Hello,

We build linear motor transfer tracks and sell them from our catalogue to builders of small assembly machines. We need their workpiece pallet: the unpowered carriage that hangs upright on the side of an oval track. We expect to take 1,000 a year, at no more than 250 dollars each.

It carries 2 kg, carrying plate included, centred up to 100 mm before the plate's seat, at up to 2.5 m/s. The frame must stand 100 N there, for a heavier version later. The plate's foot is 35 mm high, with two M8 screws 120 mm apart and a 6 mm pin hole midway, 44 mm below the upper rail's groove. An empty pallet may weigh 2.5 kg. Pallets must queue on straights at 185 mm or less.

The track is fixed. Its upper rail has a 90° groove, 8.6 mm wide at the face, and reaches from 9 mm below the groove's centre to 7.5 mm above. A flat rail, 30 mm high, is centred 156.5 mm below. Rails and stator share one plane on straights; convex curves have a 200 mm radius, with the stator set back. The stator needs two opposite poles, each 25 x 75 mm, 51 mm between centres, 82 mm below the groove. At a 0.75 mm gap it gives 120 N of thrust and pulls with 860 N, half that in curves. Sensors read two magnetic strips, 140 x 12 mm, whose undersides lie 11 mm above the groove, 14.5 and 27 mm behind the rail faces. All pallets are calibrated to one zero.

Halls are at 0 to 50 °C. The groove must stay oiled, and static must drain into the upper rail. A jolt mustn't rock a pallet along the track by more than 1°.

Our lever takes pallets off anywhere. It grips two 8 mm shoulders with 13 mm heads, 140 mm apart, 83.5 mm below the groove. Users change wheels with hand tools. Off the track, the poles need a guard that comes off with less than 50 N.

The designer's answer:

**What the track and the load ask**

I measure X along the track, Y from the pallet's front toward the track and Z up from its underside. The groove is then at Z 169.5, the flat rail at Z 13, and the rail faces at Y 44.

I budget 2.18 kg for the pallet, so 4.18 kg moves, and 120 N accelerates it at 28.7 m/s². The weight is 41 N. At full overhang the payload's 19.6 N hangs about 140 mm before the groove. That tips the top away from the rail with 19.6 × 140 / 156.5 = 18 N, and the pallet's own weight adds about 3 N.

**Held by the motor's own pull**

The pallet could hook rollers behind the rails, but then it couldn't be levered off anywhere. The stator's pull can hold it instead. The upper wheels get 860 × 74.5 / 156.5 = 409 N on a straight and 205 N in a curve. Tipping takes 21 N of this. The groove's 45° flank turns the 41 N of weight into as much outward force, so about 62 N is used.

In a curve at 2.5 m/s the pallet turns at 12.5 rad/s. It pulls outward with about 73 N and the overhung payload with 104 N, and together they take some 110 N off the upper wheels. Only about 30 N remains. This is the tightest case, and I return to it in the check.

**Where the wheels go**

Two V-wheels run in the groove and fix the height. Two flat wheels run on the lower rail and are free to find their own height, so the rails' spacing can't strain the pallet. The wheelbase is 100 mm.

In a 200 mm curve the rails bulge 5.8 mm toward the pallet between the wheels. With 120 mm it would be 8.4 mm, which cuts deeper into the frame and uses more than the oiler's travel. With 80 mm, the payload's inertia at full thrust (57 N, 137 mm out) would load the wheels with 98 N a side instead of 78 N. At 100 mm the frame's foot and the relief for the upper rail are cut back to Y 36.5, and the relief's sides to Y 37.5. The rails clear them by about 1.5 mm or more.

**Wheels and axles**

The wheels are turned from acetal. Four steel ones would add about 0.33 kg and take the pallet past 2.5 kg. Turning needs no mould, and one tool finishes both V flanks in one pass, so they run true together.

The V-wheel is 44 mm across and the flat one 39 mm, both 14 mm wide. Each has two sealed 698 bearings. A wheel carries up to about 300 N as the pallet swings into a curve, so each bearing sees 150 N against a rating of about 2.2 kN. The bores are 0.12 mm under the bearings' size. Acetal grows by about 0.06 mm on 19 mm from 20 to 50 °C, so they stay tight while new.

The stainless axles are 8 mm, held at both ends, with 0.07 mm of play at the head. Before that play is taken up, the V-wheel's axle stands out from its seat, and 260 N at 10 mm bends it with 2,600 N mm, or 52 MPa. Its weakest section is the 4.6 mm relief before the M6 thread, which tightening to 3 N m alone loads with about 150 MPa. How much bending gets past the 4 mm spigot must be worked out before release, with torsion and fatigue; if it's too much, relief and thread must grow. The axle screws in from above. The flat wheel's axle goes in from below, and a cone point set screw bears on a 45° flank in its groove, which draws the inner rings up tight. Both are made by turning and grinding.

**Magnet unit and guard**

Two neodymium magnets, 25 x 75 x 6 mm, are bonded to a 12 mm mild steel backplate that closes the field behind them. Its bevels save about 0.1 kg. The plate seats at Y 25, so film, magnet and plate end at Y 43.25 and leave the 0.75 mm gap. Each magnet's 430 N over a 21 x 75 mm glue bed is 0.27 MPa. Differing expansion loads the bond more: I estimate 5.4 MPa at 50 °C against 15 MPa, to be tested. Two dowels at uneven distances stop the poles from being swapped.

The guard is a polycarbonate plate with a steel keeper in its outer face. A keeper straight on the magnets would be hard to remove, so the plate holds it 13 mm off. I estimate 70 N to lift it and 40 N to slide it, so it slides off sideways.

**A frame emptied from both sides**

A solid block of 152 x 186 x 42.5 mm weighs 3.2 kg in aluminium, more than the whole pallet may. The frame is therefore pocketed from the track side to Y 25, with cells to Y 20, and from the front to Y 18.5. That leaves a 1.5 mm web in the cells and ribs between them. A 15 mm spine carries the magnet screws.

Die casting would save only roughing, because front, back, top and underside all carry seats or bores that must be cut, and its tool is paid up front. At 1,000 a year and this price I mill 6061 plate in four set-ups, and drill the plain and tapped holes in a jig. Nearly all the track-side pockets have 6.5 mm corners, for one 12 mm cutter.

The carrying plate's M8 threads are 19 mm long. The 10 N m test load, about the seat's lower edge 10 mm below the screws, pulls each with 500 N. A laser-cut 1.5 mm aluminium cover closes the front pockets below the plate's seat.

**Strips over the rail**

A milled bracket holds both strips over the track. Its tongue sits in the frame's top on a shim, and shims of 0.3 to 0.9 mm set the strips' height. Slots let the bracket shift along the track, while its heel stays square against the frame. A change of shim frees the bracket, and the slots alone would let it lose its zero by more than 1.5 mm each way. An M4 set screw in the frame therefore stops one side of the tongue, and a rod through the opposite hole pushes the tongue back against it. The outer strip sits on a steel carrier that shifts against the inner one by at least 1 mm each way. Together they set the common zero.

**Oil, jolts and static**

A sprung felt wipes the groove between the V-wheels. It is pushed in 2 mm on a straight and 7.8 mm in a curve, of 10 mm travel. A locking block keeps its holder in.

Two anti-tip blocks put tabs 0.6 mm under the upper rail. At 76 mm from the middle they stop rocking at 0.45°, before the bracket's heel, 1 mm over the rail, would touch at 0.77°. The tabs reach 12 mm beyond the frame, so they still lie under the rail in a curve. Each block carries a carbon brush that touches the rail. The blocks are passivated, not anodised, and their seat is left bare, so charge can pass. The pallet has no cables.

**Building and servicing it**

Dowels and spacer rings are pressed in first. The wheels, with bearings in, enter from the track side and the axles follow. Then come the oiler, the anti-tip blocks, and the bracket with a shim chosen on a dummy rail. The bracket's stop screw follows, and is turned up to the tongue when the pallet is calibrated. The magnet unit goes in late, under its guard, and is screwed from the front before the cover closes. The lever's shoulder screws are last.

To change a wheel, the user takes out its axle from above or below with hex keys and a screw in the puller thread. After new V-wheels the shim is chosen again. With the bracket lifted off, it slides out under the stop screw, toward the track.

**Check against the brief**

- Payload and speed: met on straights, provided that the V-wheels' axles prove strong enough: each V-wheel keeps over 170 N there, of which full thrust takes less than 100 N. **Missed in curves**: at 2.5 m/s with full overhang a V-wheel has about 15 N left, and full thrust, or the swing into the curve within 40 ms, would lift one. Half the overhang is no cure: a V-wheel then has about 25 N left, and the swing, 312 rad/s² on about 0.028 kg m², takes nearly 90 N. The track must slow every loaded pallet down before curves, as a lifted wheel could throw the pallet at someone. For all of them I propose limits of 1 m/s and 30 N of thrust in its control, from before the first wheel enters a curve until the last has left. At full overhang the outward pulls then take 18 N instead of 110 N, which leaves each V-wheel about 62 N. The swing, 50 rad/s² on about 0.05 kg m², takes 25 N of this and the thrust 20 N, so about 18 N remains. These limits cost cycle time. The buyer must still agree to them, and they must be tested before release; until then the miss stays open. Guards at the curves must also stop a pallet that coasts in without power; their place and strength are still to be worked out with the track. A workpiece centred well above its seat narrows this further.
- 100 N on the frame: threads sound, as 500 N shears each with about 2 MPa against some 160 MPa for 6061-T6; frame to be tested.
- Mass: met, 2.18 kg budgeted. My sum of the pieces is about 0.1 kg higher, still under 2.5 kg.
- Queue: met, 165 mm of the 185 mm allowed, with the 13 mm rubber spacers.
- Rails, poles, strips, plate and lever: met by layout. Below the groove lie the flat wheels at 156.5 mm, the poles at 82, the plate's pin at 44 and the lever's shoulders at 83.5; the strips lie 11 mm above it, 14.5 and 27 mm behind the rail faces. The poles are 51 mm apart, the M8 threads 120 and the shoulders 140. The plate's seat is 35 mm high without play, so the foot's tolerance must still be asked. Thrust and pull to be tested.
- Common zero: adjustment provided; to be tested.
- Rocking: met, 0.45° against 1°.
- Oiling and static drain: provided; to be tested.
- 0 to 50 °C: bearing fits hold by calculation when new; their creep and the magnet bond to be tested.
- Wheel change: met with hand tools for the change itself, but new V-wheels also need the dummy rail to set the strips' height. One goes to each user with the first pallets: short lengths of both rails, with a gauge face 10 mm above the groove, from which feelers read the last 1 mm to the strips. The stop screw brings each bracket back to its own zero; how closely it repeats is to be tested.
- Guard: about 40 N to slide, to be tested.
- Cost: not costed; quotes for 1,000 a year must be held against the 250 dollars before release. Milling without casting tools, jig drilling, turned wheels and laser-cut sheet serve it.

Acetal wheels wear, and wear closes the 0.75 mm gap, so they need regular checks. They may also take a flat when parked under load at 50 °C, which a standing test must show. The model still lacks the guards at the curves and the dummy rail.

design.py (build123d, millimetres) builds the pieces and their assembly, and ends with product, the parts list, where each made piece names the folder of its shop programs. Its other words: bodies: what moves as one, the first standing still; joins: how the copies of a body hold; joints: a tree, each at 0 in the pose drawn; loose: taken away before the rest moves; stops: copies that meet at the end of a range; rolls: how it runs on the floor; springs: their two ends; order: each copy with the way it comes from, and how far; show: about six seconds of the product at work; stands: false if it is held, hung or bolted down; along: threaded on before the wire is fixed; part_of: the larger machine; carries: the load of its use; yearly: how many are made in a year; spec: the ratings, loads, sizes and flows of such a product; tools: tool points with their payload; tolerances: datums, sizes and fits that matter, by piece. Part 1 of 2:

FILE: design.py
"""Workpiece pallet of a linear motor transfer system: two magnets, 2 kg payload.

X runs along the track, Y from the body's front face toward the track, Z up from the body's underside.
"""
import math

from build123d import *


SIDES = (-1, 1)
FRONT, BACK, UP, DOWN = (0, -1, 0), (0, 1, 0), (0, 0, 1), (0, 0, -1)

# Threads and fits
PITCH = {3: 0.5, 4: 0.7, 5: 0.8, 6: 1.0, 8: 1.25}
TAP_DRILL = {3: 2.5, 4: 3.3, 5: 4.2, 6: 5.0, 8: 6.8}
CLEARANCE = {3: 3.4, 5: 5.5, 6: 6.6}
DRILL_POINT = 118
THREAD_LEAD, SEAT_LEAD, LEAD = 0.25, 0.3, 0.4  # chamfers at tapped mouths, at narrow seats and at fits
DOWEL_PRESS = 0.02
PILOT_UNDER, PILOT_PAST = 0.2, 1  # the drilled hole ahead of a reamer

# Body
WIDTH, DEPTH, HEIGHT = 152, 42.5, 186
HALF = WIDTH / 2
CORNER, EDGE = 5, 1.2
FOOT_DEPTH, STEP_Z, STEP_ROOT_R, STEP_NOSE_R = 36.5, 37, 3.5, 2

# Shelf seat, on which the user's carrying plate is screwed
SLOT_Z0, SLOT_Z1, SLOT_Y = 115.5, 150.5, 6
SHELF_X, SHELF_Z, SHELF_THREAD = 60, 125.5, 8  # tapped through
SHELF_DOWEL_D, SHELF_DOWEL_L, SHELF_DOWEL_PROUD, SHELF_DOWEL_NOSE_R = 6, 12, 3.5, 1.5
WINDOW_X, WINDOW_TOP, WINDOW_Y, WINDOW_R, WINDOW_NOSE_R, WINDOW_FILLET = 66, 147.5, 22.5, 5, 3, 2
LUG_X, LUG_TOP = 52, 133.5
RIB_FOOT, RIB_NECK, RIB_KNEE_Z = 7, 3, 130.5
BOSS_X, BOSS_W, BOSS_TOP, BOSS_Y = 25, 10, 125.5, 15.5
BOSS_HOLE_Z, BOSS_HOLE_D, BOSS_SLOT_L = 120, 4, 6
BOSS_HOLE_DEPTH = 5
PAD_X, PAD_Z, PAD_Y = 43, 138, 19  # metal left round the V-wheel axle's thread

# Front cover
COVER_T, COVER_H = 1.5, 115
COVER_SCREWS = [(s * x, z) for s in SIDES for x, z in ((30, 7.5), (70, 26.5))]
COVER_THREAD, COVER_SCREW_L, COVER_TAP = 5, 8, 8
GRIP_X, GRIP_Z, GRIP_THREAD, GRIP_TAP = 70, 86, 6, 10
GRIP_D, GRIP_L, GRIP_HEAD_D, GRIP_HEAD_H, GRIP_THREAD_L, GRIP_KEY = 8, 10, 13, 5.5, 11, 4  # ISO 7379, for the removal lever
GRIP_NECK_D, GRIP_NECK_L = 7.4, 1.5

# Pockets behind the cover
SPINE, HOLLOW_X, HOLLOW_Z0, HOLLOW_Z1, HOLLOW_Y, HOLLOW_R, HOLLOW_NOSE_R = 7.5, 70, 23, 113, 18.5, 5.5, 2
HOLLOW_FOOT_X, HOLLOW_FOOT_Z, GRIP_BOSS_X, GRIP_BOSS_H = 59, 44, 62, 14

# Pockets on the track side
BAY_X, BAY_Z0, BAY_Z1, BAY_Y, POCKET_R = 72, 32, 140, 25, 6.5
HUMP_W, HUMP_H, HUMP_Y, HUMP_NOSE_R = 14, 4, 32, 3  # in the bay's upper wall, under each V-wheel axle
CELL_Y = 20
CELLS = [(8, 67, 35, 49), (10, 66, 59, 81), (10, 66, 89, 111)]  # x0, x1, z0, z1 on each side
SUMP_X, SUMP_Y = 23, 3
NICHE_XS, NICHE_Z, NICHE_D, NICHE_Y = (19, 38.5, 61.5), 154.5, 10, 8.5  # drilled behind the anti-tip blocks to save weight

# The V-rail lies between the anti-tip tabs and the bracket's heel, from z = 160.5 to 177: a tab is 0.6 under it and the heel 1 over it,
# so a pallet that tips meets the rail with a tab at 0.45 degrees, before the heel would at 0.77.
# On a straight the rails' faces lie at y = 44. Between the wheels they come 5.8 nearer in a curve of R200, and 7.1 at R160:
# the flat rail into the foot's step, the V-rail into a relief as deep, whose sides leave a wall at the bracket's threads
RELIEF_Y, RELIEF_W, RELIEF_SIDE_Y = FOOT_DEPTH, 35, 37.5

# Wheels
AXLE_X, V_Y, V_Z, FLAT_Y, FLAT_Z = 50, 25.3, 169.5, 24.5, 13
BEARING_BORE, BEARING_D, BEARING_W, BEARING_INNER_D, BEARING_OUTER_BORE = 8, 19, 6, 11.5, 12.1  # 698, sealed, greased for life; C3 for the tight tyre
HUB_D, HUB_T, FLANGE_D, FLANGE_T = 10.9, 2, 15.4, 1  # of the spacer between a wheel's bearings
WHEEL_W = 2 * BEARING_W + HUB_T
WHEEL_BORE, WHEEL_WEB_D = BEARING_D - 0.12, 16  # still tight at 50 C
WEB_T = HUB_T - 0.05  # the spacer alone sets the bearings apart, so the web can't preload them
WHEEL_ROOM = WHEEL_W + 2
RING_SEAT_D, RING_BORE, RING_T, RING_PRESS = 10.5, 8.1, 3, 0.03  # the rings that the wheels bear on are pressed into the body
RING_D = RING_SEAT_D + RING_PRESS
V_D, V_LAND, FLAT_D, FLAT_EDGE_R = 44, 2, 39, 3
V_RUN_D = 41  # where the flanks roll in the rail's groove
V_RUN_Z = (V_LAND + V_D - V_RUN_D) / 2
V_POCKET_L, V_POCKET_Y = 46, 2.3
FLAT_POCKET_L, FLAT_POCKET_Y, FLAT_WELL_L, FLAT_WELL_Y = 48, 12, 33, 4

# Axles: seat and head are ground in one holding, and their bores are bored in line
AXLE_D, HEAD_PLAY = BEARING_BORE - 0.01, 0.07  # the heads' play takes up what the bores may stray
V_HEAD_BORE, V_HEAD_SUNK, FLAT_HEAD_BORE = 16, 1, 11
V_HEAD_D, FLAT_HEAD_D = V_HEAD_BORE - HEAD_PLAY, FLAT_HEAD_BORE - HEAD_PLAY
V_COLLAR_L, V_SPIGOT, V_THREAD, V_THREAD_L, V_RELIEF_D, V_RELIEF_W, V_TAP = 2, 4, 6, 9.5, 4.6, 2, 10
V_HEAD_H = HEIGHT - V_HEAD_SUNK - (V_Z + WHEEL_W / 2) - V_COLLAR_L
V_SEAT_L = WHEEL_W + RING_T + V_SPIGOT
V_BORE_DEPTH = V_SPIGOT + 1
V_KEY, V_KEY_PILOT, V_KEY_DEPTH = 5, 5.15, 6.5
CAP_D, CAP_H, CAP_EDGE = 12, 1.2, 0.7
CAP_SEAT_D, CAP_SEAT_L, CAP_GROOVE_D, CAP_GROOVE_DEPTH = 9, 1.7, 9.5, 3
CAP_STEM_D, CAP_STEM_L, CAP_HOLLOW_D, CAP_TIP_D, CAP_BEAD_D, CAP_BEAD_W = 9.1, 2.8, 7.5, 8.5, 9.3, 0.3  # the bead springs into the groove
CAP_BEAD_AT = CAP_SEAT_L + (CAP_BEAD_D - CAP_STEM_D) / 2
FLAT_HEAD_H, FLAT_SEAT_L, FLAT_BORE_DEPTH = 5.5, 23.5, 7
SET_Z, SET_THREAD, SET_L, SET_TIP_D = 26.5, 4, 8, 1  # ISO 4027
SET_REACH = 3.3  # from the axle's centre to the tip, whose cone bears on the groove's 45 degree flank and draws the wheel up tight
SET_THREAD_L = SET_L - (SET_THREAD - SET_TIP_D) / 2
GROOVE_D, GROOVE_ROOT_W = 5.5, 2.1  # wide enough for the cone to miss its square side when the bearings are at their narrowest
PULLER_THREAD, PULLER_TAP = 4, 6
PEEP_X, PEEP_Y, PEEP_D = 34.5, 27, 2.5

# Magnet unit
MAGNET_Z, MAGNET_W, MAGNET_H, MAGNET_T, MAGNET_GAP, FILM_T = 87.5, 25, 75, 6, 26, 0.25
MAGNET_X = (MAGNET_GAP + MAGNET_W) / 2
PLATE_W, PLATE_T, PLATE_FOOT_W, PLATE_BEVEL = MAGNET_GAP + 2 * MAGNET_W, 12, 38, 25
PLATE_LAND_W, PLATE_LAND_H = MAGNET_GAP - 0.2, 1
BED_W, BED_DEPTH = MAGNET_W - 4, 0.2  # each magnet lies on two ledges; the bed between them sets the bond line
PLATE_SCREWS, PLATE_THREAD, PLATE_SCREW_L, PLATE_HEAD_Y, PLATE_HEAD_BORE = (-17, 17), 6, 20, 15, 11
PLATE_DOWELS, PLATE_DOWEL_D, PLATE_DOWEL_L, PLATE_DOWEL_HOLE = (-32, 30), 4, 12, 4.03  # uneven, so that the poles stay put
PLATE_HANDLE_THREAD = 5

# Shielding plate, which clings to the magnets with about 70 N off the track, and slides off sideways with about 40
SHIELD_W, SHIELD_H, SHIELD_T, SHIELD_R, SHIELD_EDGE, SHIELD_OFF = 96, 92, 15, 8, 1.5, 140
KEEPER_W, KEEPER_H, KEEPER_T, KEEPER_R, KEEPER_PLAY = 80, 80, 3, 6, 0.3  # thick enough, and far enough off, to hold the field in
KEEPER_SEAT, KEEPER_LEDGE, SHIELD_FLOOR = 2, 2.5, 2.5  # the plate is hollow under the keeper to save weight

# Encoder bracket; its origin lies on the heel's lower edge, which slides along the body's back face
TONGUE_T, TONGUE_W, TONGUE_L, TONGUE_R = 8, 56, 28, 5.5
TONGUE_ROOT_R, SEAT_MOUTH = 1.6, EDGE  # the cutter leaves the root round, and the seat's mouth is chamfered to clear it
SEAT_Z, SEAT_W, SEAT_L = HEIGHT - TONGUE_T, 60, 29
SHIM_T, SHIM_PLAY = 0.6, 0.5  # under the tongue; shims of 0.3 to 0.9 in steps of 0.1 set the strips 11 over the V-wheels' plane
BRACKET_W, BRACKET_L, BRACKET_T, BRACKET_R = 148, 37, 10, 2
BRACKET_EDGE, BRACKET_BROW, HEEL_L, HEEL_H = 1.5, 2, 7, 2.5
TONGUE_SCREW_X, TONGUE_SCREW_Y, TONGUE_THREAD, TONGUE_SCREW_L, TONGUE_TAP = 19.5, -9.5, 5, 12, 9.5
TONGUE_SINK_D, TONGUE_SINK_DEPTH, TONGUE_SHIFT = 11, 5, 3
TONGUE_SLOT_W = 5.8  # wide enough for the heel to find the body
LOW_HEAD_D, LOW_HEAD_H, LOW_HEAD_KEY = 8.5, 3.5, 3  # DIN 7984 M5
OIL_Y, OIL_D = -5, 5
STRIP_L, STRIP_W, STRIP_T, INNER_STRIP_Y, OUTER_STRIP_Y = 140, 12, 1, 16, 28.5
STRIP_ROOM_L, STRIP_PLAY, STRIP_ROOM_R, CARRIER_T = 144, 0.5, 2.5, 4
CARRIER_SCREWS, CARRIER_THREAD, CARRIER_SCREW_L = (-55, 0, 55), 3, 6
CARRIER_SHIFT = 2  # slots under the washers
TRIM_D, TRIM_Z = 2, 5
PUSH_D, PUSH_Y, PUSH_Z = 5, 37.3, 181.5
STOP_TIP_D, STOP_TAP = 2.5, 10  # ISO 4026, at the inner end of the right push hole; the tongue returns to it after a change of shim
STOP_THREAD_L = SET_L - (SET_THREAD - STOP_TIP_D) / 2

# Anti-tip blocks and locking block; their origins lie on the ledge, at its lower wall, which takes a blow on a tab
LEDGE_Y, LEDGE_Z0, LEDGE_Z1, BLOCK_PLAY = 35, 144.5, 160, 0.1
BLOCK_T, BLOCK_H = DEPTH - LEDGE_Y, LEDGE_Z1 - LEDGE_Z0 - BLOCK_PLAY
TAB_W, TAB_L, TAB_T, TAB_R = 9.5, 12, 4.3, 1
BLOCK_X0, BLOCK_SCREWS, BLOCK_SCREW_Z = 13, (29, 71), 5
BLOCK_THREAD, BLOCK_SCREW_L, BLOCK_TAP, BLOCK_SINK_D, BLOCK_SINK_DEPTH = 3, 10, 7, 6.2, 3.3
BLOCK_EYE_X, BLOCK_EYE_Z, BLOCK_EYE_D = 23, 3, 2.5
BRUSH_L, BRUSH_H, BRUSH_T, BRUSH_Z, BRUSH_R, BRUSH_PLAY, BRUSH_SEAT_Y = 29, 10, 1.5, 7, 2, 0.5, 4
BRUSH_SCREW_X, BRUSH_SCREW_Z, BRUSH_SCREW_L = 11, -1.5, 5
TUFTS, TUFT_PITCH, TUFT_D, TUFT_L, TUFT_Z, TUFT_ANGLE = 7, 4, 1.2, 12, 3.5, 45  # their tips sweep the V-rail's underside
LOCK_W, LOCK_H, LOCK_SCREW_X, LOCK_SCREW_Z, NOSE_W, NOSE_H, NOSE_R = 25, 15, 6.5, 6.5, 8, 19, 2.5
NOSE_T, NOTCH_W, GATE_W = RELIEF_Y - LEDGE_Y, 26, 14

# Lubricator
HOLDER_W, HOLDER_H, HOLDER_L, HOLDER_R, HOLDER_Z, HOLDER_Y, HOLDER_PLAY = 18, 14.6, 23, 4.3, 169, 18, 0.2
HOLDER_KEY_R = 7  # the upper corners of holder and guide are rounder, so the holder goes in one way up only
HOLDER_STEP, OIL_NOTCH_W, OIL_NOTCH_L = 2.5, 4.5, 7
FELT_TRAVEL, FELT_ON_STRAIGHT = 10, 2  # a curve of R200 pushes it in by 7.8, one of R160 by 9.1
FELT_W, FELT_L, FELT_LAND, FELT_SOCKET, FELT_SOCKET_W, FELT_SOCKET_R = 8, 19.5, 1.5, 11, 7.4, 1.6
FELT_PIN_D, FELT_PIN_L, FELT_PIN_HOLE, FELT_PIN_AT = 4, 16, 4.1, 5  # the guide keeps the pin in
SPRING_D, SPRING_WIRE, SPRING_COILS, SPRING_FREE, SPRING_BORE, SPRING_SOCKET, SPRING_SEAT = 8, 0.6, 9, 30, 8.6, 9, 2
GUIDE_Y = HOLDER_Y - FELT_TRAVEL
FELT_FOOT = HOLDER_L - FELT_SOCKET
SPRING_L = SPRING_SEAT + FELT_TRAVEL + SPRING_SOCKET

# Side faces
SPACER_Y, SPACER_ZS, SPACER_D, SPACER_L = 15, (37, 135.5), 15, 13
SPACER_THREAD, SPACER_STUD, SPACER_TAP, SPACER_SINK = 4, 10, 12.5, 1
SPARE_ZS, SPARE_D = (25.5, 147), 5
SPARE_DEPTH = 7
TAG_L, TAG_H, TAG_T, TAG_Y, TAG_Z, TAG_PITCH, TAG_THREAD, TAG_SCREW_L = 25.5, 12.5, 2, 17.2, 55.5, 19, 3, 6  # the side plate

WASHERS = {3: (3.2, 7, 0.5), 5: (5.3, 10, 1), 6: (6.4, 12, 1.6)}  # ISO 7089: bore, outside, thickness


# Outlines, as corners (u, v, radius)

RUN_OUT = 7  # of an open pocket, past the face


def box(u0, u1, v0, v1, r=0):
    return [(u0, v0, r), (u1, v0, r), (u1, v1, r), (u0, v1, r)]


def centred(u, v, width, height, r=0):
    return box(u - width / 2, u + width / 2, v - height / 2, v + height / 2, r)


def handed(corners, side):
    return [(side * u, v, r) for u, v, r in corners]


def symmetric(half):
    return half + handed(half, -1)[::-1]


BODY_FACE = symmetric([(HALF - CORNER, 0, 0), (HALF, CORNER, 0), (HALF, HEIGHT - EDGE, 0), (HALF - EDGE, HEIGHT, 0)])
BODY_SIDE = [(0, 0, 0), (FOOT_DEPTH, 0, 0), (FOOT_DEPTH, STEP_Z, STEP_ROOT_R), (DEPTH, STEP_Z, STEP_NOSE_R),
             (DEPTH, HEIGHT, 0), (EDGE, HEIGHT, 0), (0, HEIGHT - EDGE, 0), (0, SLOT_Z1, 0), (SLOT_Y, SLOT_Z1, 0),
             (SLOT_Y, SLOT_Z0, 0), (0, SLOT_Z0, 0)]
COVER_FACE = symmetric([(HALF - CORNER, 0, 0), (HALF, CORNER, 0), (HALF, COVER_H, 0)])

RIB = [(RIB_NECK, WINDOW_TOP, WINDOW_R), (RIB_NECK, RIB_KNEE_Z + RIB_FOOT - RIB_NECK, WINDOW_R),
       (RIB_FOOT, RIB_KNEE_Z, WINDOW_NOSE_R), (RIB_FOOT, SLOT_Z0, WINDOW_R)]
BOSS = [(BOSS_X - BOSS_W / 2, SLOT_Z0, WINDOW_R), (BOSS_X - BOSS_W / 2, BOSS_TOP, WINDOW_NOSE_R),
        (BOSS_X + BOSS_W / 2, BOSS_TOP, WINDOW_NOSE_R), (BOSS_X + BOSS_W / 2, SLOT_Z0, WINDOW_R)]
LUG = [(LUG_X, SLOT_Z0, WINDOW_R), (LUG_X, LUG_TOP, WINDOW_NOSE_R), (WINDOW_X, LUG_TOP, WINDOW_R), (WINDOW_X, WINDOW_TOP, WINDOW_R)]
PAD = [(LUG_X, SLOT_Z0, WINDOW_R), (LUG_X, PAD_Z, WINDOW_R), (PAD_X, PAD_Z, WINDOW_NOSE_R), (PAD_X, WINDOW_TOP, WINDOW_R)]
WINDOW_MOUTH, WINDOW_MIDDLE, WINDOW_FLOOR = RIB + LUG, RIB + BOSS + LUG, RIB + BOSS + PAD

HOLLOW = [(SPINE, HOLLOW_Z0, HOLLOW_R), (HOLLOW_FOOT_X, HOLLOW_Z0, HOLLOW_R), (HOLLOW_FOOT_X, HOLLOW_FOOT_Z, HOLLOW_R),
          (HOLLOW_X, HOLLOW_FOOT_Z, HOLLOW_R), (HOLLOW_X, GRIP_Z - GRIP_BOSS_H / 2, HOLLOW_R),
          (GRIP_BOSS_X, GRIP_Z - GRIP_BOSS_H / 2, HOLLOW_NOSE_R), (GRIP_BOSS_X, GRIP_Z + GRIP_BOSS_H / 2, HOLLOW_NOSE_R),
          (HOLLOW_X, GRIP_Z + GRIP_BOSS_H / 2, HOLLOW_R), (HOLLOW_X, HOLLOW_Z1, HOLLOW_R), (SPINE, HOLLOW_Z1, HOLLOW_R)]
BAY = box(-BAY_X, BAY_X, BAY_Z0, BAY_Z1, POCKET_R)
BAY_FLOOR = symmetric([(BAY_X, BAY_Z0, POCKET_R), (BAY_X, BAY_Z1, POCKET_R),
                       (AXLE_X + HUMP_W / 2 + HUMP_H, BAY_Z1, POCKET_R), (AXLE_X + HUMP_W / 2, BAY_Z1 - HUMP_H, HUMP_NOSE_R),
                       (AXLE_X - HUMP_W / 2, BAY_Z1 - HUMP_H, HUMP_NOSE_R), (AXLE_X - HUMP_W / 2 - HUMP_H, BAY_Z1, POCKET_R)])
SUMP = centred(0, FLAT_Z, 2 * SUMP_X, WHEEL_ROOM, POCKET_R)
V_POCKET = centred(AXLE_X, V_Z, V_POCKET_L, WHEEL_ROOM, POCKET_R)
FLAT_POCKET = centred(AXLE_X, FLAT_Z, FLAT_POCKET_L, WHEEL_ROOM, POCKET_R)
FLAT_WELL = centred(AXLE_X, FLAT_Z, FLAT_WELL_L, WHEEL_ROOM, POCKET_R)
HOLDER = symmetric([(HOLDER_W / 2, -HOLDER_H / 2, HOLDER_R), (HOLDER_W / 2, HOLDER_H / 2, HOLDER_KEY_R)])
GUIDE = [(u + math.copysign(HOLDER_PLAY, u), HOLDER_Z + v + math.copysign(HOLDER_PLAY, v), r + HOLDER_PLAY) for u, v, r in HOLDER]
LEDGE = symmetric([(NOTCH_W / 2, BAY_Z1 - POCKET_R, 0), (NOTCH_W / 2, LEDGE_Z0, 0), (HALF + RUN_OUT, LEDGE_Z0, 0), (HALF + RUN_OUT, LEDGE_Z1, 0),
                   (GATE_W / 2, LEDGE_Z1, 0), (GATE_W / 2, HEIGHT, 0)])  # the gate takes the locking block's nose, and lets the oil down
RELIEF_SIDES = symmetric([(AXLE_X, LEDGE_Z0 + POCKET_R, 0), (AXLE_X, SEAT_Z, POCKET_R), (TONGUE_W / 2, SEAT_Z, 0), (TONGUE_W / 2, HEIGHT, 0)])
RELIEF = box(-RELIEF_W / 2, RELIEF_W / 2, LEDGE_Z0 + POCKET_R, HEIGHT)
TONGUE_SEAT = symmetric([(SEAT_W / 2, DEPTH - SEAT_L, TONGUE_R), (SEAT_W / 2, DEPTH + RUN_OUT, 0)])
SHIM = symmetric([(SEAT_W / 2 - SHIM_PLAY, DEPTH - SEAT_L + SHIM_PLAY, TONGUE_R), (SEAT_W / 2 - SHIM_PLAY, RELIEF_SIDE_Y, 0),
                  (GATE_W / 2, RELIEF_SIDE_Y, 0), (GATE_W / 2, LEDGE_Y - SHIM_PLAY, 0)])  # notched, to let the oil down
TONGUE_HOLES = [(s * TONGUE_SCREW_X, DEPTH + TONGUE_SCREW_Y) for s in SIDES]

TONGUE = [(TONGUE_W / 2, -TONGUE_L, TONGUE_R), (TONGUE_W / 2, 0, TONGUE_ROOT_R)]
VISOR = [(BRACKET_W / 2, 0, 0), (BRACKET_W / 2, BRACKET_L, BRACKET_R)]
STRIP_EDGE = STRIP_W / 2 + STRIP_PLAY
STRIP_ROOM = box(-STRIP_ROOM_L / 2, STRIP_ROOM_L / 2, INNER_STRIP_Y - STRIP_EDGE, OUTER_STRIP_Y + STRIP_EDGE, STRIP_ROOM_R)
CARRIER_ROOM = centred(0, OUTER_STRIP_Y, STRIP_ROOM_L, 2 * STRIP_EDGE, STRIP_ROOM_R)
CARRIER = centred(0, 0, STRIP_L, STRIP_W)

BLOCK = box(BLOCK_X0, HALF, 0, BLOCK_H)
TAB = box(HALF - TAB_W, HALF, BLOCK_H - TAB_T, BLOCK_H)
BRUSH_SEAT = box(AXLE_X - BRUSH_L / 2 - BRUSH_PLAY, AXLE_X + BRUSH_L / 2 + BRUSH_PLAY,
                 BRUSH_Z - BRUSH_H / 2 - BRUSH_PLAY, BLOCK_H + RUN_OUT, BRUSH_R + BRUSH_PLAY)
LOCK = symmetric([(LOCK_W / 2, 0, 0), (LOCK_W / 2, LOCK_H, 0), (NOSE_W / 2, LOCK_H, NOSE_R), (NOSE_W / 2, NOSE_H, 0)])
FELT_ROOM = centred(0, V_Z - HOLDER_Z, FELT_SOCKET_W, FELT_SOCKET_W, FELT_SOCKET_R)
FELT = symmetric([(FELT_W / 2, 0, 0), (FELT_W / 2, FELT_L - (FELT_W - FELT_LAND) / 2, 0), (FELT_LAND / 2, FELT_L, 0)])
PLATE_RISE = (PLATE_W - PLATE_FOOT_W) / 2 * math.tan(math.radians(PLATE_BEVEL))
PLATE_SECTION = symmetric([(PLATE_FOOT_W / 2, 0, 0), (PLATE_W / 2, PLATE_RISE, 0), (PLATE_W / 2, PLATE_T, 0),
                           (PLATE_LAND_W / 2, PLATE_T, 0), (PLATE_LAND_W / 2, PLATE_T + PLATE_LAND_H, 0)])
BED = centred(MAGNET_X, 0, BED_W, MAGNET_H + 2 * RUN_OUT)
SHIELD = centred(0, 0, SHIELD_W, SHIELD_H, SHIELD_R)
KEEPER = centred(0, 0, KEEPER_W, KEEPER_H, KEEPER_R)
KEEPER_ROOM = centred(0, 0, KEEPER_W + 2 * KEEPER_PLAY, KEEPER_H + 2 * KEEPER_PLAY, KEEPER_R + KEEPER_PLAY)
SHIELD_HOLLOW = centred(0, 0, KEEPER_W - 2 * KEEPER_LEDGE, KEEPER_H - 2 * KEEPER_LEDGE, POCKET_R)

# Levels on the axles: where the bore for each axle's end begins, behind its spacer ring
V_RING_Z = V_Z - WHEEL_W / 2 - RING_T
FLAT_RING_Z = FLAT_Z + WHEEL_W / 2 + RING_T
GROOVE_DEPTH = (AXLE_D - GROOVE_D) / 2
GROOVE_AT = SET_Z + SET_TIP_D / 2 - (SET_REACH - GROOVE_D / 2) - (FLAT_Z - WHEEL_W / 2)  # from the axle's head to the foot of the flank


# Features

def outline(corners):
    """A sketch through the corners, each rounded to its radius."""
    with BuildSketch() as sketch:
        Polygon(*[(u, v) for u, v, _ in corners], align=None)
        for u, v, r in corners:
            if r:
                fillet(sketch.vertices().sort_by_distance((u, v, 0))[0], r)
    return sketch.sketch


def at_y(y):
    """The X-Z sketch plane at y."""
    return Plane.XZ.offset(-y)


def turned(half_section):
    """A solid about Z from corners (radius, z, rounding)."""
    with BuildPart() as part:
        revolve(Plane.XZ * outline(half_section), Axis.Z)
    return part.part


def point_length(d):
    return d / 2 / math.tan(math.radians(DRILL_POINT / 2))


def bore(*steps, lead=0.0, point=False):
    """A stepped hole down from z = 0; steps are (diameter, depth)."""
    corners, top = [(0, 0, 0)], lead
    if lead:
        corners.append((steps[0][0] / 2 + lead, 0, 0))
    for d, depth in steps:
        corners += [(d / 2, -top, 0), (d / 2, -depth, 0)]
        top = depth
    return turned(corners + [(0, -top - point * point_length(steps[-1][0]), 0)])


def drill_depth(d, depth):
    """The tap drill's depth for a blind thread, to the next half millimetre."""
    return math.ceil(2 * (depth + 1.5 * PITCH[d])) / 2


def tapped(d, depth, lead=THREAD_LEAD):
    return bore((d, depth), (TAP_DRILL[d], drill_depth(d, depth)), lead=lead, point=True)


def dowel_hole(d, depth):
    return bore((d - DOWEL_PRESS, depth), (d - PILOT_UNDER, depth + PILOT_PAST), lead=LEAD, point=True)


def facing(point, way):
    """The place at point whose +Z looks that way."""
    return Plane(point, z_dir=way).location


def sink(hole, way, *points):
    """Cuts the hole at each point, in a face that looks that way."""
    add([facing(p, way) * hole for p in points], mode=Mode.SUBTRACT)


def pocket(corners, y0, y1):
    """Cuts an X-Z outline from y0 to y1."""
    extrude(at_y(y0) * outline(corners), abs(y1 - y0), dir=(0, y1 - y0, 0), mode=Mode.SUBTRACT)


def hex_socket(top, key, depth):
    with BuildSketch(Plane.XY.offset(top)) as socket:
        RegularPolygon(key / 2, 6, major_radius=False)
    extrude(socket.sketch, -depth, mode=Mode.SUBTRACT)


# Made pieces

def make_body():
    with BuildPart() as well:  # the window's deepest level has a rounded floor edge
        extrude(at_y(PAD_Y) * outline(WINDOW_FLOOR), WINDOW_Y - PAD_Y, dir=BACK)
        fillet(well.faces().sort_by(Axis.Y)[-1].edges(), WINDOW_FILLET)
    with BuildPart() as body:
        extrude(at_y(0) * outline(BODY_FACE), DEPTH, dir=BACK)
        extrude(Plane.YZ * outline(BODY_SIDE), WIDTH, both=True, mode=Mode.INTERSECT)
        with BuildSketch(Plane.XY.offset(SLOT_Z1)):
            with Locations((-HALF, 0), (HALF, 0)):
                RegularPolygon(EDGE, 4)
        extrude(amount=HEIGHT - SLOT_Z1, mode=Mode.SUBTRACT)

        # Shelf seat
        for s in SIDES:
            pocket(handed(WINDOW_MOUTH, s), SLOT_Y, BOSS_Y)
            pocket(handed(WINDOW_MIDDLE, s), BOSS_Y, PAD_Y)
        add([well.part, well.part.mirror(Plane.YZ)], mode=Mode.SUBTRACT)
        with BuildSketch(at_y(BOSS_Y)):
            with Locations((BOSS_X, BOSS_HOLE_Z)):
                SlotOverall(BOSS_SLOT_L, BOSS_HOLE_D)
            with Locations((-BOSS_X, BOSS_HOLE_Z)):
                Circle(BOSS_HOLE_D / 2)
        extrude(amount=-BOSS_HOLE_DEPTH, mode=Mode.SUBTRACT)
        sink(bore((SHELF_THREAD, BAY_Y - SLOT_Y), lead=THREAD_LEAD), FRONT, *[(s * SHELF_X, SLOT_Y, SHELF_Z) for s in SIDES])
        sink(dowel_hole(SHELF_DOWEL_D, SHELF_DOWEL_L - SHELF_DOWEL_PROUD), FRONT, (0, SLOT_Y, SHELF_Z))

        # Behind the cover
        for s in SIDES:
            pocket(handed(HOLLOW, s), 0, HOLLOW_Y)
        sink(tapped(COVER_THREAD, COVER_TAP), FRONT, *[(x, 0, z) for x, z in COVER_SCREWS])
        sink(tapped(GRIP_THREAD, GRIP_TAP), FRONT, *[(s * GRIP_X, 0, GRIP_Z) for s in SIDES])
        sink(bore((PLATE_HEAD_BORE, PLATE_HEAD_Y), (CLEARANCE[PLATE_THREAD], BAY_Y)), FRONT, *[(0, 0, MAGNET_Z + z) for z in PLATE_SCREWS])

        # Track side
        for corners, floor in ((BAY, HUMP_Y), (BAY_FLOOR, BAY_Y), (SUMP, SUMP_Y), (LEDGE, LEDGE_Y),
                               (RELIEF_SIDES, RELIEF_SIDE_Y), (RELIEF, RELIEF_Y), (GUIDE, GUIDE_Y)):
            pocket(corners, floor, DEPTH)
        for s in SIDES:
            for cell in CELLS:
                pocket(handed(box(*cell, POCKET_R), s), CELL_Y, BAY_Y)
            for corners, floor in (V_POCKET, V_POCKET_Y), (FLAT_POCKET, FLAT_POCKET_Y), (FLAT_WELL, FLAT_WELL_Y):
                pocket(handed(corners, s), floor, DEPTH)
        sink(bore((NICHE_D, LEDGE_Y - NICHE_Y)), BACK, *[(s * x, LEDGE_Y, NICHE_Z) for s in SIDES for x in NICHE_XS])
        sink(bore((SPRING_BORE, SPRING_SEAT)), BACK, (0, GUIDE_Y, HOLDER_Z))
        sink(dowel_hole(PLATE_DOWEL_D, PLATE_DOWEL_L / 2), BACK, *[(0, BAY_Y, MAGNET_Z + z) for z in PLATE_DOWELS])
        sink(tapped(BLOCK_THREAD, BLOCK_TAP), BACK, *BLOCK_HOLES)
        sink(bore((SET_THREAD, FOOT_DEPTH - FLAT_Y), lead=THREAD_LEAD), BACK, *[(s * AXLE_X, FOOT_DEPTH, SET_Z) for s in SIDES])

        # Top: the tongue's seat and the V-wheel axles
        extrude(Plane.XY.offset(SEAT_Z) * outline(TONGUE_SEAT), TONGUE_T, dir=UP, mode=Mode.SUBTRACT)
        with BuildSketch(Plane.XY.offset(SEAT_Z)):
            with Locations(*[(s * SEAT_W / 2, DEPTH) for s in SIDES]):
                RegularPolygon(SEAT_MOUTH, 4)
        extrude(amount=TONGUE_T, mode=Mode.SUBTRACT)
        sink(tapped(TONGUE_THREAD, TONGUE_TAP), UP, *[(x, y, SEAT_Z) for x, y in TONGUE_HOLES])
        sink(bore((PEEP_D, HEIGHT - V_Z)), UP, *[(s * PEEP_X, PEEP_Y, HEIGHT) for s in SIDES])
        to_ring = HEIGHT - V_RING_Z
        to_thread = to_ring + V_BORE_DEPTH
        sink(bore((V_HEAD_BORE, HEIGHT - V_Z), (RING_SEAT_D, to_ring), (BEARING_BORE, to_thread), (V_THREAD, to_thread + V_TAP),
                  (TAP_DRILL[V_THREAD], to_thread + drill_depth(V_THREAD, V_TAP)), lead=LEAD, point=True),
             UP, *[(s * AXLE_X, V_Y, HEIGHT) for s in SIDES])
        sink(bore((BEARING_BORE, V_BORE_DEPTH), lead=SEAT_LEAD), UP, *[(s * AXLE_X, V_Y, V_RING_Z) for s in SIDES])

        # Underside: the flat wheel axles
        sink(bore((FLAT_HEAD_BORE, FLAT_Z), (RING_SEAT_D, FLAT_RING_Z), lead=LEAD), DOWN, *[(s * AXLE_X, FLAT_Y, 0) for s in SIDES])
        sink(bore((BEARING_BORE, FLAT_BORE_DEPTH), lead=SEAT_LEAD), DOWN, *[(s * AXLE_X, FLAT_Y, FLAT_RING_Z) for s in SIDES])

        # Side faces
        for s in SIDES:
            sink(tapped(SPACER_THREAD, SPACER_TAP, SPACER_SINK), (s, 0, 0), *[(s * HALF, SPACER_Y, z) for z in SPACER_ZS])
            sink(bore((SPARE_D, SPARE_DEPTH), point=True), (s, 0, 0), *[(s * HALF, SPACER_Y, z) for z in SPARE_ZS])
        sink(bore((PUSH_D, HALF)), (-1, 0, 0), (-HALF, PUSH_Y, PUSH_Z))
        sink(bore((PUSH_D, HALF - SEAT_W / 2 - STOP_TAP), (SET_THREAD, HALF)), (1, 0, 0), (HALF, PUSH_Y, PUSH_Z))  # cut with a long tap
        sink(bore((TAG_THREAD, HALF - HOLLOW_X), lead=THREAD_LEAD), (-1, 0, 0), *[(-HALF, y, TAG_Z) for y in TAG_HOLES])
    return body.part


def make_front_cover():
    with BuildPart() as cover:
        with BuildSketch():
            add(outline(COVER_FACE))
            with Locations(*COVER_SCREWS):
                Circle(CLEARANCE[COVER_THREAD] / 2, mode=Mode.SUBTRACT)
            with Locations(*[(s * GRIP_X, GRIP_Z) for s in SIDES]):
                Circle(CLEARANCE[GRIP_THREAD] / 2, mode=Mode.SUBTRACT)
        extrude(amount=COVER_T)
    return cover.part


def make_encoder_bracket():
    with BuildPart() as bracket:
        extrude(outline(symmetric(VISOR)), BRACKET_T, dir=UP)
        chamfer(bracket.faces().sort_by(Axis.Z)[-1].edges().sort_by(Axis.Y)[1:], BRACKET_EDGE)
        extrude(outline(symmetric(TONGUE + VISOR)), TONGUE_T, dir=UP)
        with BuildSketch(Plane.YZ):
            with Locations((0, BRACKET_T)):
                RegularPolygon(BRACKET_BROW, 4)
            Rectangle(TONGUE_L, SHIM_T, align=(Align.MAX, Align.MIN))  # room for the shim
            with Locations((HEEL_L, 0)):
                Rectangle(BRACKET_L, HEEL_H, align=Align.MIN)
        extrude(amount=BRACKET_W, both=True, mode=Mode.SUBTRACT)

        # Slots let the bracket shift along the track when the pallet is calibrated
        for width, depth in (TONGUE_SINK_D, TONGUE_SINK_DEPTH), (TONGUE_SLOT_W, TONGUE_T):
            with BuildSketch(Plane.XY.offset(TONGUE_T)):
                with Locations(*[(s * TONGUE_SCREW_X, TONGUE_SCREW_Y) for s in SIDES]):
                    SlotCenterToCenter(TONGUE_SHIFT, width)
            extrude(amount=-depth, mode=Mode.SUBTRACT)
        sink(bore((OIL_D, TONGUE_T)), UP, (0, OIL_Y, TONGUE_T))

        # Seats of the inner strip and of the outer strip's carrier
        extrude(outline(STRIP_ROOM), HEEL_H + STRIP_T, dir=UP, mode=Mode.SUBTRACT)
        extrude(outline(CARRIER_ROOM), HEEL_H + STRIP_T + CARRIER_T, dir=UP, mode=Mode.SUBTRACT)
        with BuildSketch():
            with Locations(*[(x, OUTER_STRIP_Y) for x in CARRIER_SCREWS]):
                SlotCenterToCenter(CARRIER_SHIFT, CLEARANCE[CARRIER_THREAD])
        extrude(amount=BRACKET_T, mode=Mode.SUBTRACT)
        for s in SIDES:
            sink(bore((TRIM_D, BRACKET_W / 2)), (s, 0, 0), (s * BRACKET_W / 2, OUTER_STRIP_Y, TRIM_Z))
    return bracket.part


def make_bracket_shim():
    with BuildPart() as shim:
        with BuildSketch():
            add(outline(SHIM))
            with Locations(*TONGUE_HOLES):
                Circle(CLEARANCE[TONGUE_THREAD] / 2, mode=Mode.SUBTRACT)
        extrude(amount=SHIM_T)
    return shim.part


def make_strip_carrier():
    with BuildPart() as carrier:
        extrude(outline(CARRIER), CARRIER_T, dir=UP)
        sink(bore((CARRIER_THREAD, CARRIER_T), lead=THREAD_LEAD), UP, *[(x, 0, CARRIER_T) for x in CARRIER_SCREWS])
    return carrier.part


def make_backplate():
    through = PLATE_T + PLATE_LAND_H
    with BuildPart() as plate:
        extrude(outline(PLATE_SECTION), MAGNET_H / 2, both=True)
        for s in SIDES:
            pocket(handed(BED, s), PLATE_T - BED_DEPTH, PLATE_T)
        sink(bore((PLATE_THREAD, through), lead=THREAD_LEAD), FRONT, *[(0, 0, z) for z in PLATE_SCREWS])
        sink(bore((PLATE_HANDLE_THREAD, through), lead=THREAD_LEAD), FRONT, (0, 0, 0))
        sink(bore((PLATE_DOWEL_HOLE, through), lead=LEAD), FRONT, *[(0, 0, z) for z in PLATE_DOWELS])
    return plate.part


def make_magnet_film():
    with BuildPart() as film:
        with BuildSketch():
            Rectangle(MAGNET_W, MAGNET_H)
        extrude(amount=FILM_T)
    return film.part


def make_shielding_plate():
    """It keeps the keeper, and all other steel, away from the magnets; its chamfer rides up on them."""
    with BuildPart() as plate:
        extrude(outline(SHIELD), SHIELD_T, dir=UP)
        chamfer(plate.faces().sort_by(Axis.Z)[0].edges(), SHIELD_EDGE)
        extrude(Plane.XY.offset(SHIELD_T) * outline(KEEPER_ROOM), KEEPER_SEAT, dir=DOWN, mode=Mode.SUBTRACT)
        extrude(Plane.XY.offset(SHIELD_FLOOR) * outline(SHIELD_HOLLOW), SHIELD_T, dir=UP, mode=Mode.SUBTRACT)
    return plate.part


def make_keeper():
    with BuildPart() as keeper:
        extrude(outline(KEEPER), KEEPER_T, dir=UP)
    return keeper.part


def wheel(rim):
    """A wheel with that upper half of its rim: two bearing seats and the web between them."""
    half = rim + [(WHEEL_BORE / 2 + LEAD, WHEEL_W / 2, 0), (WHEEL_BORE / 2, WHEEL_W / 2 - LEAD, 0),
                  (WHEEL_BORE / 2, WEB_T / 2, 0), (WHEEL_WEB_D / 2, WEB_T / 2, 0)]
    return turned(half + [(r, -z, rounding) for r, z, rounding in half[::-1]])


def make_v_wheel():
    return wheel([(V_D / 2, V_LAND / 2, 0), (V_D / 2 - (WHEEL_W - V_LAND) / 2, WHEEL_W / 2, 0)])


def make_flat_wheel():
    return wheel([(FLAT_D / 2, WHEEL_W / 2, FLAT_EDGE_R)])


def make_spacer_ring():
    with BuildPart() as ring:
        with BuildSketch():
            Circle(RING_D / 2)
            Circle(RING_BORE / 2, mode=Mode.SUBTRACT)
        extrude(amount=RING_T)
        chamfer(ring.edges().filter_by(GeomType.CIRCLE).group_by(SortBy.RADIUS)[-1], SEAT_LEAD)
    return ring.part


def make_bearing_spacer():
    """Its flange centres it in the wheel's web until the axle goes in."""
    half = [(RING_BORE / 2, HUB_T / 2, 0), (HUB_D / 2, HUB_T / 2, 0), (HUB_D / 2, FLANGE_T / 2, 0), (FLANGE_D / 2, FLANGE_T / 2, 0)]
    return turned(half + [(r, -z, 0) for r, z, _ in half[::-1]])


def make_v_wheel_axle():
    """Its origin lies on the collar, which clamps the bearings' inner rings."""
    top, tip = V_COLLAR_L + V_HEAD_H, -V_SEAT_L - V_THREAD_L
    start = (V_THREAD - V_RELIEF_D) / 2
    with BuildPart() as axle:
        add(turned([(0, tip, 0), (V_RELIEF_D / 2, tip, 0), (V_THREAD / 2, tip + start, 0), (V_THREAD / 2, -V_SEAT_L - V_RELIEF_W, 0),
                    (V_RELIEF_D / 2, -V_SEAT_L - V_RELIEF_W, 0), (V_RELIEF_D / 2, -V_SEAT_L, 0), (AXLE_D / 2 - LEAD, -V_SEAT_L, 0),
                    (AXLE_D / 2, -V_SEAT_L + LEAD, 0), (AXLE_D / 2, 0, 0), (HUB_D / 2, 0, 0), (HUB_D / 2, V_COLLAR_L, 0),
                    (V_HEAD_D / 2 - LEAD, V_COLLAR_L, 0), (V_HEAD_D / 2, V_COLLAR_L + LEAD, 0), (V_HEAD_D / 2, top, 0), (0, top, 0)]))
        sink(bore((CAP_SEAT_D, CAP_SEAT_L), (CAP_GROOVE_D, CAP_GROOVE_DEPTH), (V_KEY_PILOT, V_KEY_DEPTH + PILOT_PAST), lead=LEAD, point=True),
             UP, (0, 0, top))
        hex_socket(top, V_KEY, V_KEY_DEPTH)
    return axle.part


def make_flat_wheel_axle():
    """Its origin lies under the head, which the set screw draws against the bearings' inner rings."""
    near, far = -GROOVE_AT + GROOVE_ROOT_W, -GROOVE_AT
    with BuildPart() as axle:
        add(turned([(0, -FLAT_SEAT_L, 0), (AXLE_D / 2 - LEAD, -FLAT_SEAT_L, 0), (AXLE_D / 2, -FLAT_SEAT_L + LEAD, 0),
                    (AXLE_D / 2, far - GROOVE_DEPTH, 0), (GROOVE_D / 2, far, 0), (GROOVE_D / 2, near, 0), (AXLE_D / 2, near, 0), (AXLE_D / 2, 0, 0),
                    (FLAT_HEAD_D / 2 - THREAD_LEAD, 0, 0), (FLAT_HEAD_D / 2, THREAD_LEAD, 0), (FLAT_HEAD_D / 2, FLAT_HEAD_H, 0), (0, FLAT_HEAD_H, 0)]))
        sink(tapped(PULLER_THREAD, PULLER_TAP, LEAD), UP, (0, 0, FLAT_HEAD_H))
    return axle.part


def block_screw_hole():
    return bore((BLOCK_SINK_D, BLOCK_SINK_DEPTH), (CLEARANCE[BLOCK_THREAD], BLOCK_T))


def make_right_anti_tip_block():
    with BuildPart() as block:
        extrude(at_y(0) * outline(BLOCK), BLOCK_T, dir=BACK)
        extrude(at_y(BLOCK_T) * outline(TAB), TAB_L, dir=BACK)
        fillet(block.edges().filter_by(Axis.Z).group_by(Axis.Y)[-1], TAB_R)
        pocket(BRUSH_SEAT, BRUSH_SEAT_Y, BLOCK_T)
        sink(block_screw_hole(), BACK, *[(x, BLOCK_T, BLOCK_SCREW_Z) for x in BLOCK_SCREWS])
        sink(bore((BLOCK_EYE_D, BLOCK_T)), BACK, (BLOCK_EYE_X, BLOCK_T, BLOCK_EYE_Z))
        sink(bore((BLOCK_THREAD, BRUSH_SEAT_Y), lead=THREAD_LEAD), BACK,
             *[(AXLE_X + s * BRUSH_SCREW_X, BRUSH_SEAT_Y, BRUSH_Z + BRUSH_SCREW_Z) for s in SIDES])
    return block.part


def make_left_anti_tip_block():
    with BuildPart() as block:
        add(make_right_anti_tip_block())
        mirror(about=Plane.YZ, mode=Mode.REPLACE)
    return block.part


def make_locking_block():
    with BuildPart() as block:
        extrude(at_y(0) * outline(LOCK), BLOCK_T, dir=BACK)
        pocket(box(-LOCK_W, LOCK_W, LOCK_H, NOSE_H + RUN_OUT), NOSE_T, BLOCK_T)  # clears the V-rail in a curve
        sink(block_screw_hole(), BACK, *[(s * LOCK_SCREW_X, BLOCK_T, LOCK_SCREW_Z) for s in SIDES])
    return block.part


def make_felt_holder():
    with BuildPart() as holder:
        extrude(at_y(0) * outline(HOLDER), HOLDER_L, dir=BACK)
        chamfer(holder.faces().sort_by(Axis.Y)[0].edges(), LEAD)
        pocket(FELT_ROOM, FELT_FOOT, HOLDER_L)
        pocket(centred(0, -HOLDER_H / 2, 2 * HOLDER_W, 2 * HOLDER_STEP), LEDGE_Y - HOLDER_Y, HOLDER_L)  # meets the locking block's nose
        pocket(box(-OIL_NOTCH_W / 2, OIL_NOTCH_W / 2, 0, HOLDER_H), HOLDER_L - OIL_NOTCH_L, HOLDER_L)  # under the oil hole
        sink(bore((SPRING_BORE, SPRING_SOCKET), lead=LEAD), FRONT, (0, 0, 0))
        sink(bore((FELT_PIN_HOLE, HOLDER_W)), (1, 0, 0), (HOLDER_W / 2, FELT_FOOT + FELT_PIN_AT, V_Z - HOLDER_Z))
    return holder.part


def make_felt():
    with BuildPart() as felt:
        extrude(outline(FELT), FELT_W, dir=UP)
        sink(bore((FELT_PIN_D, FELT_W)), UP, (0, FELT_PIN_AT, FELT_W))
    return felt.part


def make_felt_spring():
    with BuildPart() as spring:
        with BuildSketch():
            Circle(SPRING_D / 2)
            Circle(SPRING_D / 2 - SPRING_WIRE, mode=Mode.SUBTRACT)
        extrude(amount=SPRING_L)
    return spring.part


def make_side_plate():
    with BuildPart() as plate:
        with BuildSketch():
            Rectangle(TAG_L, TAG_H)
            with GridLocations(TAG_PITCH, 0, 2, 1):
                Circle(CLEARANCE[TAG_THREAD] / 2, mode=Mode.SUBTRACT)
        extrude(amount=TAG_T)
    return plate.part


# Bought pieces

def shank(d, length):
    return [(0, -length, 0), (0.38 * d, -length, 0), (d / 2, 0.12 * d - length, 0), (d / 2, 0, 0)]


def socket_screw(d, length, head_d, head_h, key):
    with BuildPart() as screw:
        add(turned(shank(d, length) + [(head_d / 2, 0, 0), (head_d / 2, head_h, 0.1 * head_h), (0, head_h, 0)]))
        hex_socket(head_h, key, 0.55 * head_h)
    return screw.part


def make_cap_screw(d, length):  # ISO 4762
    head_d, key = {3: (5.5, 2.5), 6: (10, 5)}[d]
    return socket_screw(d, length, head_d, d, key)


def make_button_screw(d, length):  # ISO 7380
    head_r, head_h, key = 0.95 * d, 0.55 * d, {3: 2, 5: 3}[d]
    with BuildPart() as screw:
        with BuildSketch(Plane.XZ):
            with BuildLine():
                rim, crown = (head_r, 0.15 * head_h), (0.42 * head_r, head_h)
                Polyline(crown, (0, head_h), *[c[:2] for c in shank(d, length)], (head_r, 0), rim)
                RadiusArc(rim, crown, -1.2 * head_r)
            make_face()
        revolve(axis=Axis.Z)
        hex_socket(head_h, key, 0.6 * head_h)
    return screw.part


def make_set_screw(tip_d):  # ISO 4027, or ISO 4026 with a flat point
    with BuildPart() as screw:
        add(turned([(0, -SET_L, 0), (tip_d / 2, -SET_L, 0), (SET_THREAD / 2, (SET_THREAD - tip_d) / 2 - SET_L, 0), (SET_THREAD / 2, 0, 0), (0, 0, 0)]))
        hex_socket(0, SET_THREAD / 2, SET_L / 3)
    return screw.part


def make_shoulder_screw():  # ISO 7379
    top = GRIP_L + GRIP_HEAD_H
    with BuildPart() as screw:
        add(turned(shank(GRIP_THREAD, GRIP_THREAD_L) + [
            (GRIP_D / 2, 0, 0), (GRIP_D / 2, GRIP_L - GRIP_NECK_L, 0), (GRIP_NECK_D / 2, GRIP_L - GRIP_NECK_L, 0), (GRIP_NECK_D / 2, GRIP_L, 0),
            (GRIP_HEAD_D / 2, GRIP_L, LEAD), (GRIP_HEAD_D / 2, top, LEAD), (0, top, 0)]))
        hex_socket(top, GRIP_KEY, 0.6 * GRIP_HEAD_H)
    return screw.part


def make_washer(d):
    inside, outside, t = WASHERS[d]
    return turned(box(inside / 2, outside / 2, 0, t))


def make_dowel(d, length):  # ISO 2338
    end = 0.1 * d
    return turned([(0, 0, 0), (d / 2 - end, 0, 0), (d / 2, end, 0), (d / 2, length - end, 0), (d / 2 - end, length, 0), (0, length, 0)])


def make_shelf_dowel():  # DIN 6325, its rounded end outward
    r, end = SHELF_DOWEL_D / 2, 0.1 * SHELF_DOWEL_D
    return turned([(0, 0, 0), (r, 0, SHELF_DOWEL_NOSE_R), (r, SHELF_DOWEL_L - end, 0), (r - end, SHELF_DOWEL_L, 0), (0, SHELF_DOWEL_L, 0)])


def make_bearing_ring(inside, outside):
    return turned(box(inside / 2, outside / 2, 0, BEARING_W))


def make_axle_cap():
    return turned([(0, 0, 0), (CAP_HOLLOW_D / 2, 0, 0), (CAP_HOLLOW_D / 2, -CAP_STEM_L, 0), (CAP_TIP_D / 2, -CAP_STEM_L, 0),
                   (CAP_BEAD_D / 2, -CAP_BEAD_AT - CAP_BEAD_W, 0), (CAP_BEAD_D / 2, -CAP_BEAD_AT, 0), (CAP_STEM_D / 2, -CAP_SEAT_L, 0), (CAP_STEM_D / 2, 0, 0),
                   (CAP_D / 2, 0, 0), (CAP_D / 2, CAP_H - CAP_EDGE, 0), (CAP_D / 2 - CAP_EDGE, CAP_H, 0), (0, CAP_H, 0)])


def make_spacer():
    return turned(shank(SPACER_THREAD, SPACER_STUD) + [(SPACER_D / 2, 0, 0), (SPACER_D / 2, SPACER_L, LEAD), (0, SPACER_L, 0)])


def make_slab(length, width, t):
    with BuildPart() as slab:
        Box(length, width, t, align=(Align.CENTER, Align.CENTER, Align.MIN))
    return slab.part

def make_brush():
    with BuildPart() as brush:
        extrude(at_y(0) * outline(centred(0, 0, BRUSH_L, BRUSH_H, BRUSH_R)), BRUSH_T, dir=BACK)
        sink(bore((CLEARANCE[BLOCK_THREAD], BRUSH_T)), BACK, *[(s * BRUSH_SCREW_X, BRUSH_T, BRUSH_SCREW_Z) for s in SIDES])
        with BuildSketch(Pos(0, BRUSH_T / 2, TUFT_Z) * Rot(TUFT_ANGLE - 90, 0, 0)):
            with GridLocations(TUFT_PITCH, 0, TUFTS, 1):
                Circle(TUFT_D / 2)
        extrude(amount=TUFT_L)
    return brush.part


# Places

BLOCK_HOLES = [(s * x, LEDGE_Y, LEDGE_Z0 + BLOCK_SCREW_Z) for s in SIDES for x in BLOCK_SCREWS] + \
              [(s * LOCK_SCREW_X, LEDGE_Y, LEDGE_Z0 + LOCK_SCREW_Z) for s in SIDES]
TAG_HOLES = [TAG_Y + s * TAG_PITCH / 2 for s in SIDES]
WHEELS = {"left V-wheel": (-AXLE_X, V_Y, V_Z), "right V-wheel": (AXLE_X, V_Y, V_Z),
          "left flat wheel": (-AXLE_X, FLAT_Y, FLAT_Z), "right flat wheel": (AXLE_X, FLAT_Y, FLAT_Z)}
BEARINGS = [(x, y, z + dz) for x, y, z in WHEELS.values() for dz in (HUB_T / 2, -WHEEL_W / 2)]
MAGNET_Y = BAY_Y + PLATE_T
SHIELD_Y = MAGNET_Y + MAGNET_T + FILM_T
SPRING_Y = GUIDE_Y - SPRING_SEAT
BRACKET_TOP = SEAT_Z + BRACKET_T
STRIP_Z = SEAT_Z + HEEL_H
TOWARD_TRACK, TOWARD_FRONT = Rot(-90, 0, 0), Rot(90, 0, 0)

if __name__ == "__main__":
    inner_ring, outer_ring = make_bearing_ring(BEARING_BORE, BEARING_INNER_D), make_bearing_ring(BEARING_OUTER_BORE, BEARING_D)
    v_wheel, flat_wheel, ring, bearing_spacer = make_v_wheel(), make_flat_wheel(), make_spacer_ring(), make_bearing_spacer()
    v_axle, flat_axle, cap, set_screw = make_v_wheel_axle(), make_flat_wheel_axle(), make_axle_cap(), make_set_screw(SET_TIP_D)
    magnet, film, strip = make_slab(MAGNET_W, MAGNET_H, MAGNET_T), make_magnet_film(), make_slab(STRIP_L, STRIP_W, STRIP_T)
    plate_dowel, plate_screw = make_dowel(PLATE_DOWEL_D, PLATE_DOWEL_L), make_cap_screw(PLATE_THREAD, PLATE_SCREW_L)
    block_screw, tag_screw = make_cap_screw(BLOCK_THREAD, BLOCK_SCREW_L), make_cap_screw(TAG_THREAD, TAG_SCREW_L)
    brush, brush_screw = make_brush(), make_button_screw(BLOCK_THREAD, BRUSH_SCREW_L)
    cover_screw, carrier_screw = make_button_screw(COVER_THREAD, COVER_SCREW_L), make_button_screw(CARRIER_THREAD, CARRIER_SCREW_L)
    bracket_screw = socket_screw(TONGUE_THREAD, TONGUE_SCREW_L, LOW_HEAD_D, LOW_HEAD_H, LOW_HEAD_KEY)
    shoulder_screw, spacer = make_shoulder_screw(), make_spacer()
    washer = {d: make_washer(d) for d in WASHERS}
    tongue_seats = [Pos(x, y, HEIGHT - TONGUE_SINK_DEPTH) for x, y in TONGUE_HOLES]
    carrier_seats = [Pos(x, DEPTH + OUTER_STRIP_Y, BRACKET_TOP) for x in CARRIER_SCREWS]
    grip_seats = [Pos(s * GRIP_X, -COVER_T, GRIP_Z) * TOWARD_FRONT for s in SIDES]
    brush_seats = [Pos(s * AXLE_X, LEDGE_Y + BRUSH_SEAT_Y, LEDGE_Z0 + BRUSH_Z) for s in SIDES]
    magnet_seats = [Pos(s * MAGNET_X, MAGNET_Y, MAGNET_Z) * TOWARD_TRACK for s in SIDES]
    on_washer = {d: Pos(0, 0, t) for d, (_, _, t) in WASHERS.items()}

    assembly = Compound(children=[
        Location() * make_body(),  # Body-1
        facing((0, SLOT_Y - SHELF_DOWEL_PROUD, SHELF_Z), BACK) * make_shelf_dowel(),  # Shelf dowel-1
        *[Pos(s * AXLE_X, V_Y, V_Z) * v_wheel for s in SIDES],  # V-wheel
        *[Pos(s * AXLE_X, FLAT_Y, FLAT_Z) * flat_wheel for s in SIDES],  # Flat wheel
        *[Pos(*p) * inner_ring for p in BEARINGS],  # Bearing inner ring
        *[Pos(*p) * outer_ring for p in BEARINGS],  # Bearing outer ring
        *[Pos(*centre) * bearing_spacer for centre in WHEELS.values()],  # Bearing spacer
        *[Pos(s * AXLE_X, y, z) * ring for y, z in ((V_Y, V_RING_Z), (FLAT_Y, FLAT_RING_Z - RING_T)) for s in SIDES],  # Spacer ring
        *[Pos(s * AXLE_X, V_Y, V_Z + WHEEL_W / 2) * v_axle for s in SIDES],  # V-wheel axle
        *[Pos(s * AXLE_X, V_Y, HEIGHT - V_HEAD_SUNK) * cap for s in SIDES],  # Axle cap
        *[facing((s * AXLE_X, FLAT_Y, FLAT_Z - WHEEL_W / 2), DOWN) * flat_axle for s in SIDES],  # Flat wheel axle
        *[facing((s * AXLE_X, FLAT_Y + SET_REACH + SET_L, SET_Z), BACK) * set_screw for s in SIDES],  # Axle set screw, thread lock
        Pos(0, SPRING_Y, HOLDER_Z) * TOWARD_TRACK * make_felt_spring(),  # Felt spring-1
        Pos(0, HOLDER_Y, HOLDER_Z) * make_felt_holder(),  # Felt holder-1
        Pos(-FELT_W / 2, HOLDER_Y + FELT_FOOT, V_Z) * Rot(0, 90, 0) * make_felt(),  # Felt-1
        facing((-FELT_PIN_L / 2, HOLDER_Y + FELT_FOOT + FELT_PIN_AT, V_Z), (1, 0, 0)) * make_dowel(FELT_PIN_D, FELT_PIN_L),  # Felt pin-1
        Pos(0, LEDGE_Y, LEDGE_Z0) * make_locking_block(),  # Locking block-1
        Pos(0, LEDGE_Y, LEDGE_Z0) * make_left_anti_tip_block(),  # Left anti-tip block-1
        Pos(0, LEDGE_Y, LEDGE_Z0) * make_right_anti_tip_block(),  # Right anti-tip block-1
        *[facing((x, DEPTH - BLOCK_SINK_DEPTH, z), BACK) * block_screw for x, _, z in BLOCK_HOLES],  # Block screw, thread lock
        *[seat * brush for seat in brush_seats],  # Anti-static brush
        *[seat * facing((s * BRUSH_SCREW_X, BRUSH_T, BRUSH_SCREW_Z), BACK) * brush_screw for seat in brush_seats for s in SIDES],  # Brush screw, thread lock
        *[facing((0, BAY_Y - PLATE_DOWEL_L / 2, MAGNET_Z + z), BACK) * plate_dowel for z in PLATE_DOWELS],  # Magnet dowel
        Pos(0, BAY_Y, MAGNET_Z) * make_backplate(),  # Backplate-1
        *[seat * magnet for seat in magnet_seats],  # Magnet
        *[seat * Pos(0, 0, MAGNET_T) * film for seat in magnet_seats],  # Magnet film
        Pos(0, SHIELD_Y, MAGNET_Z) * TOWARD_TRACK * make_shielding_plate(),  # Shielding plate-1
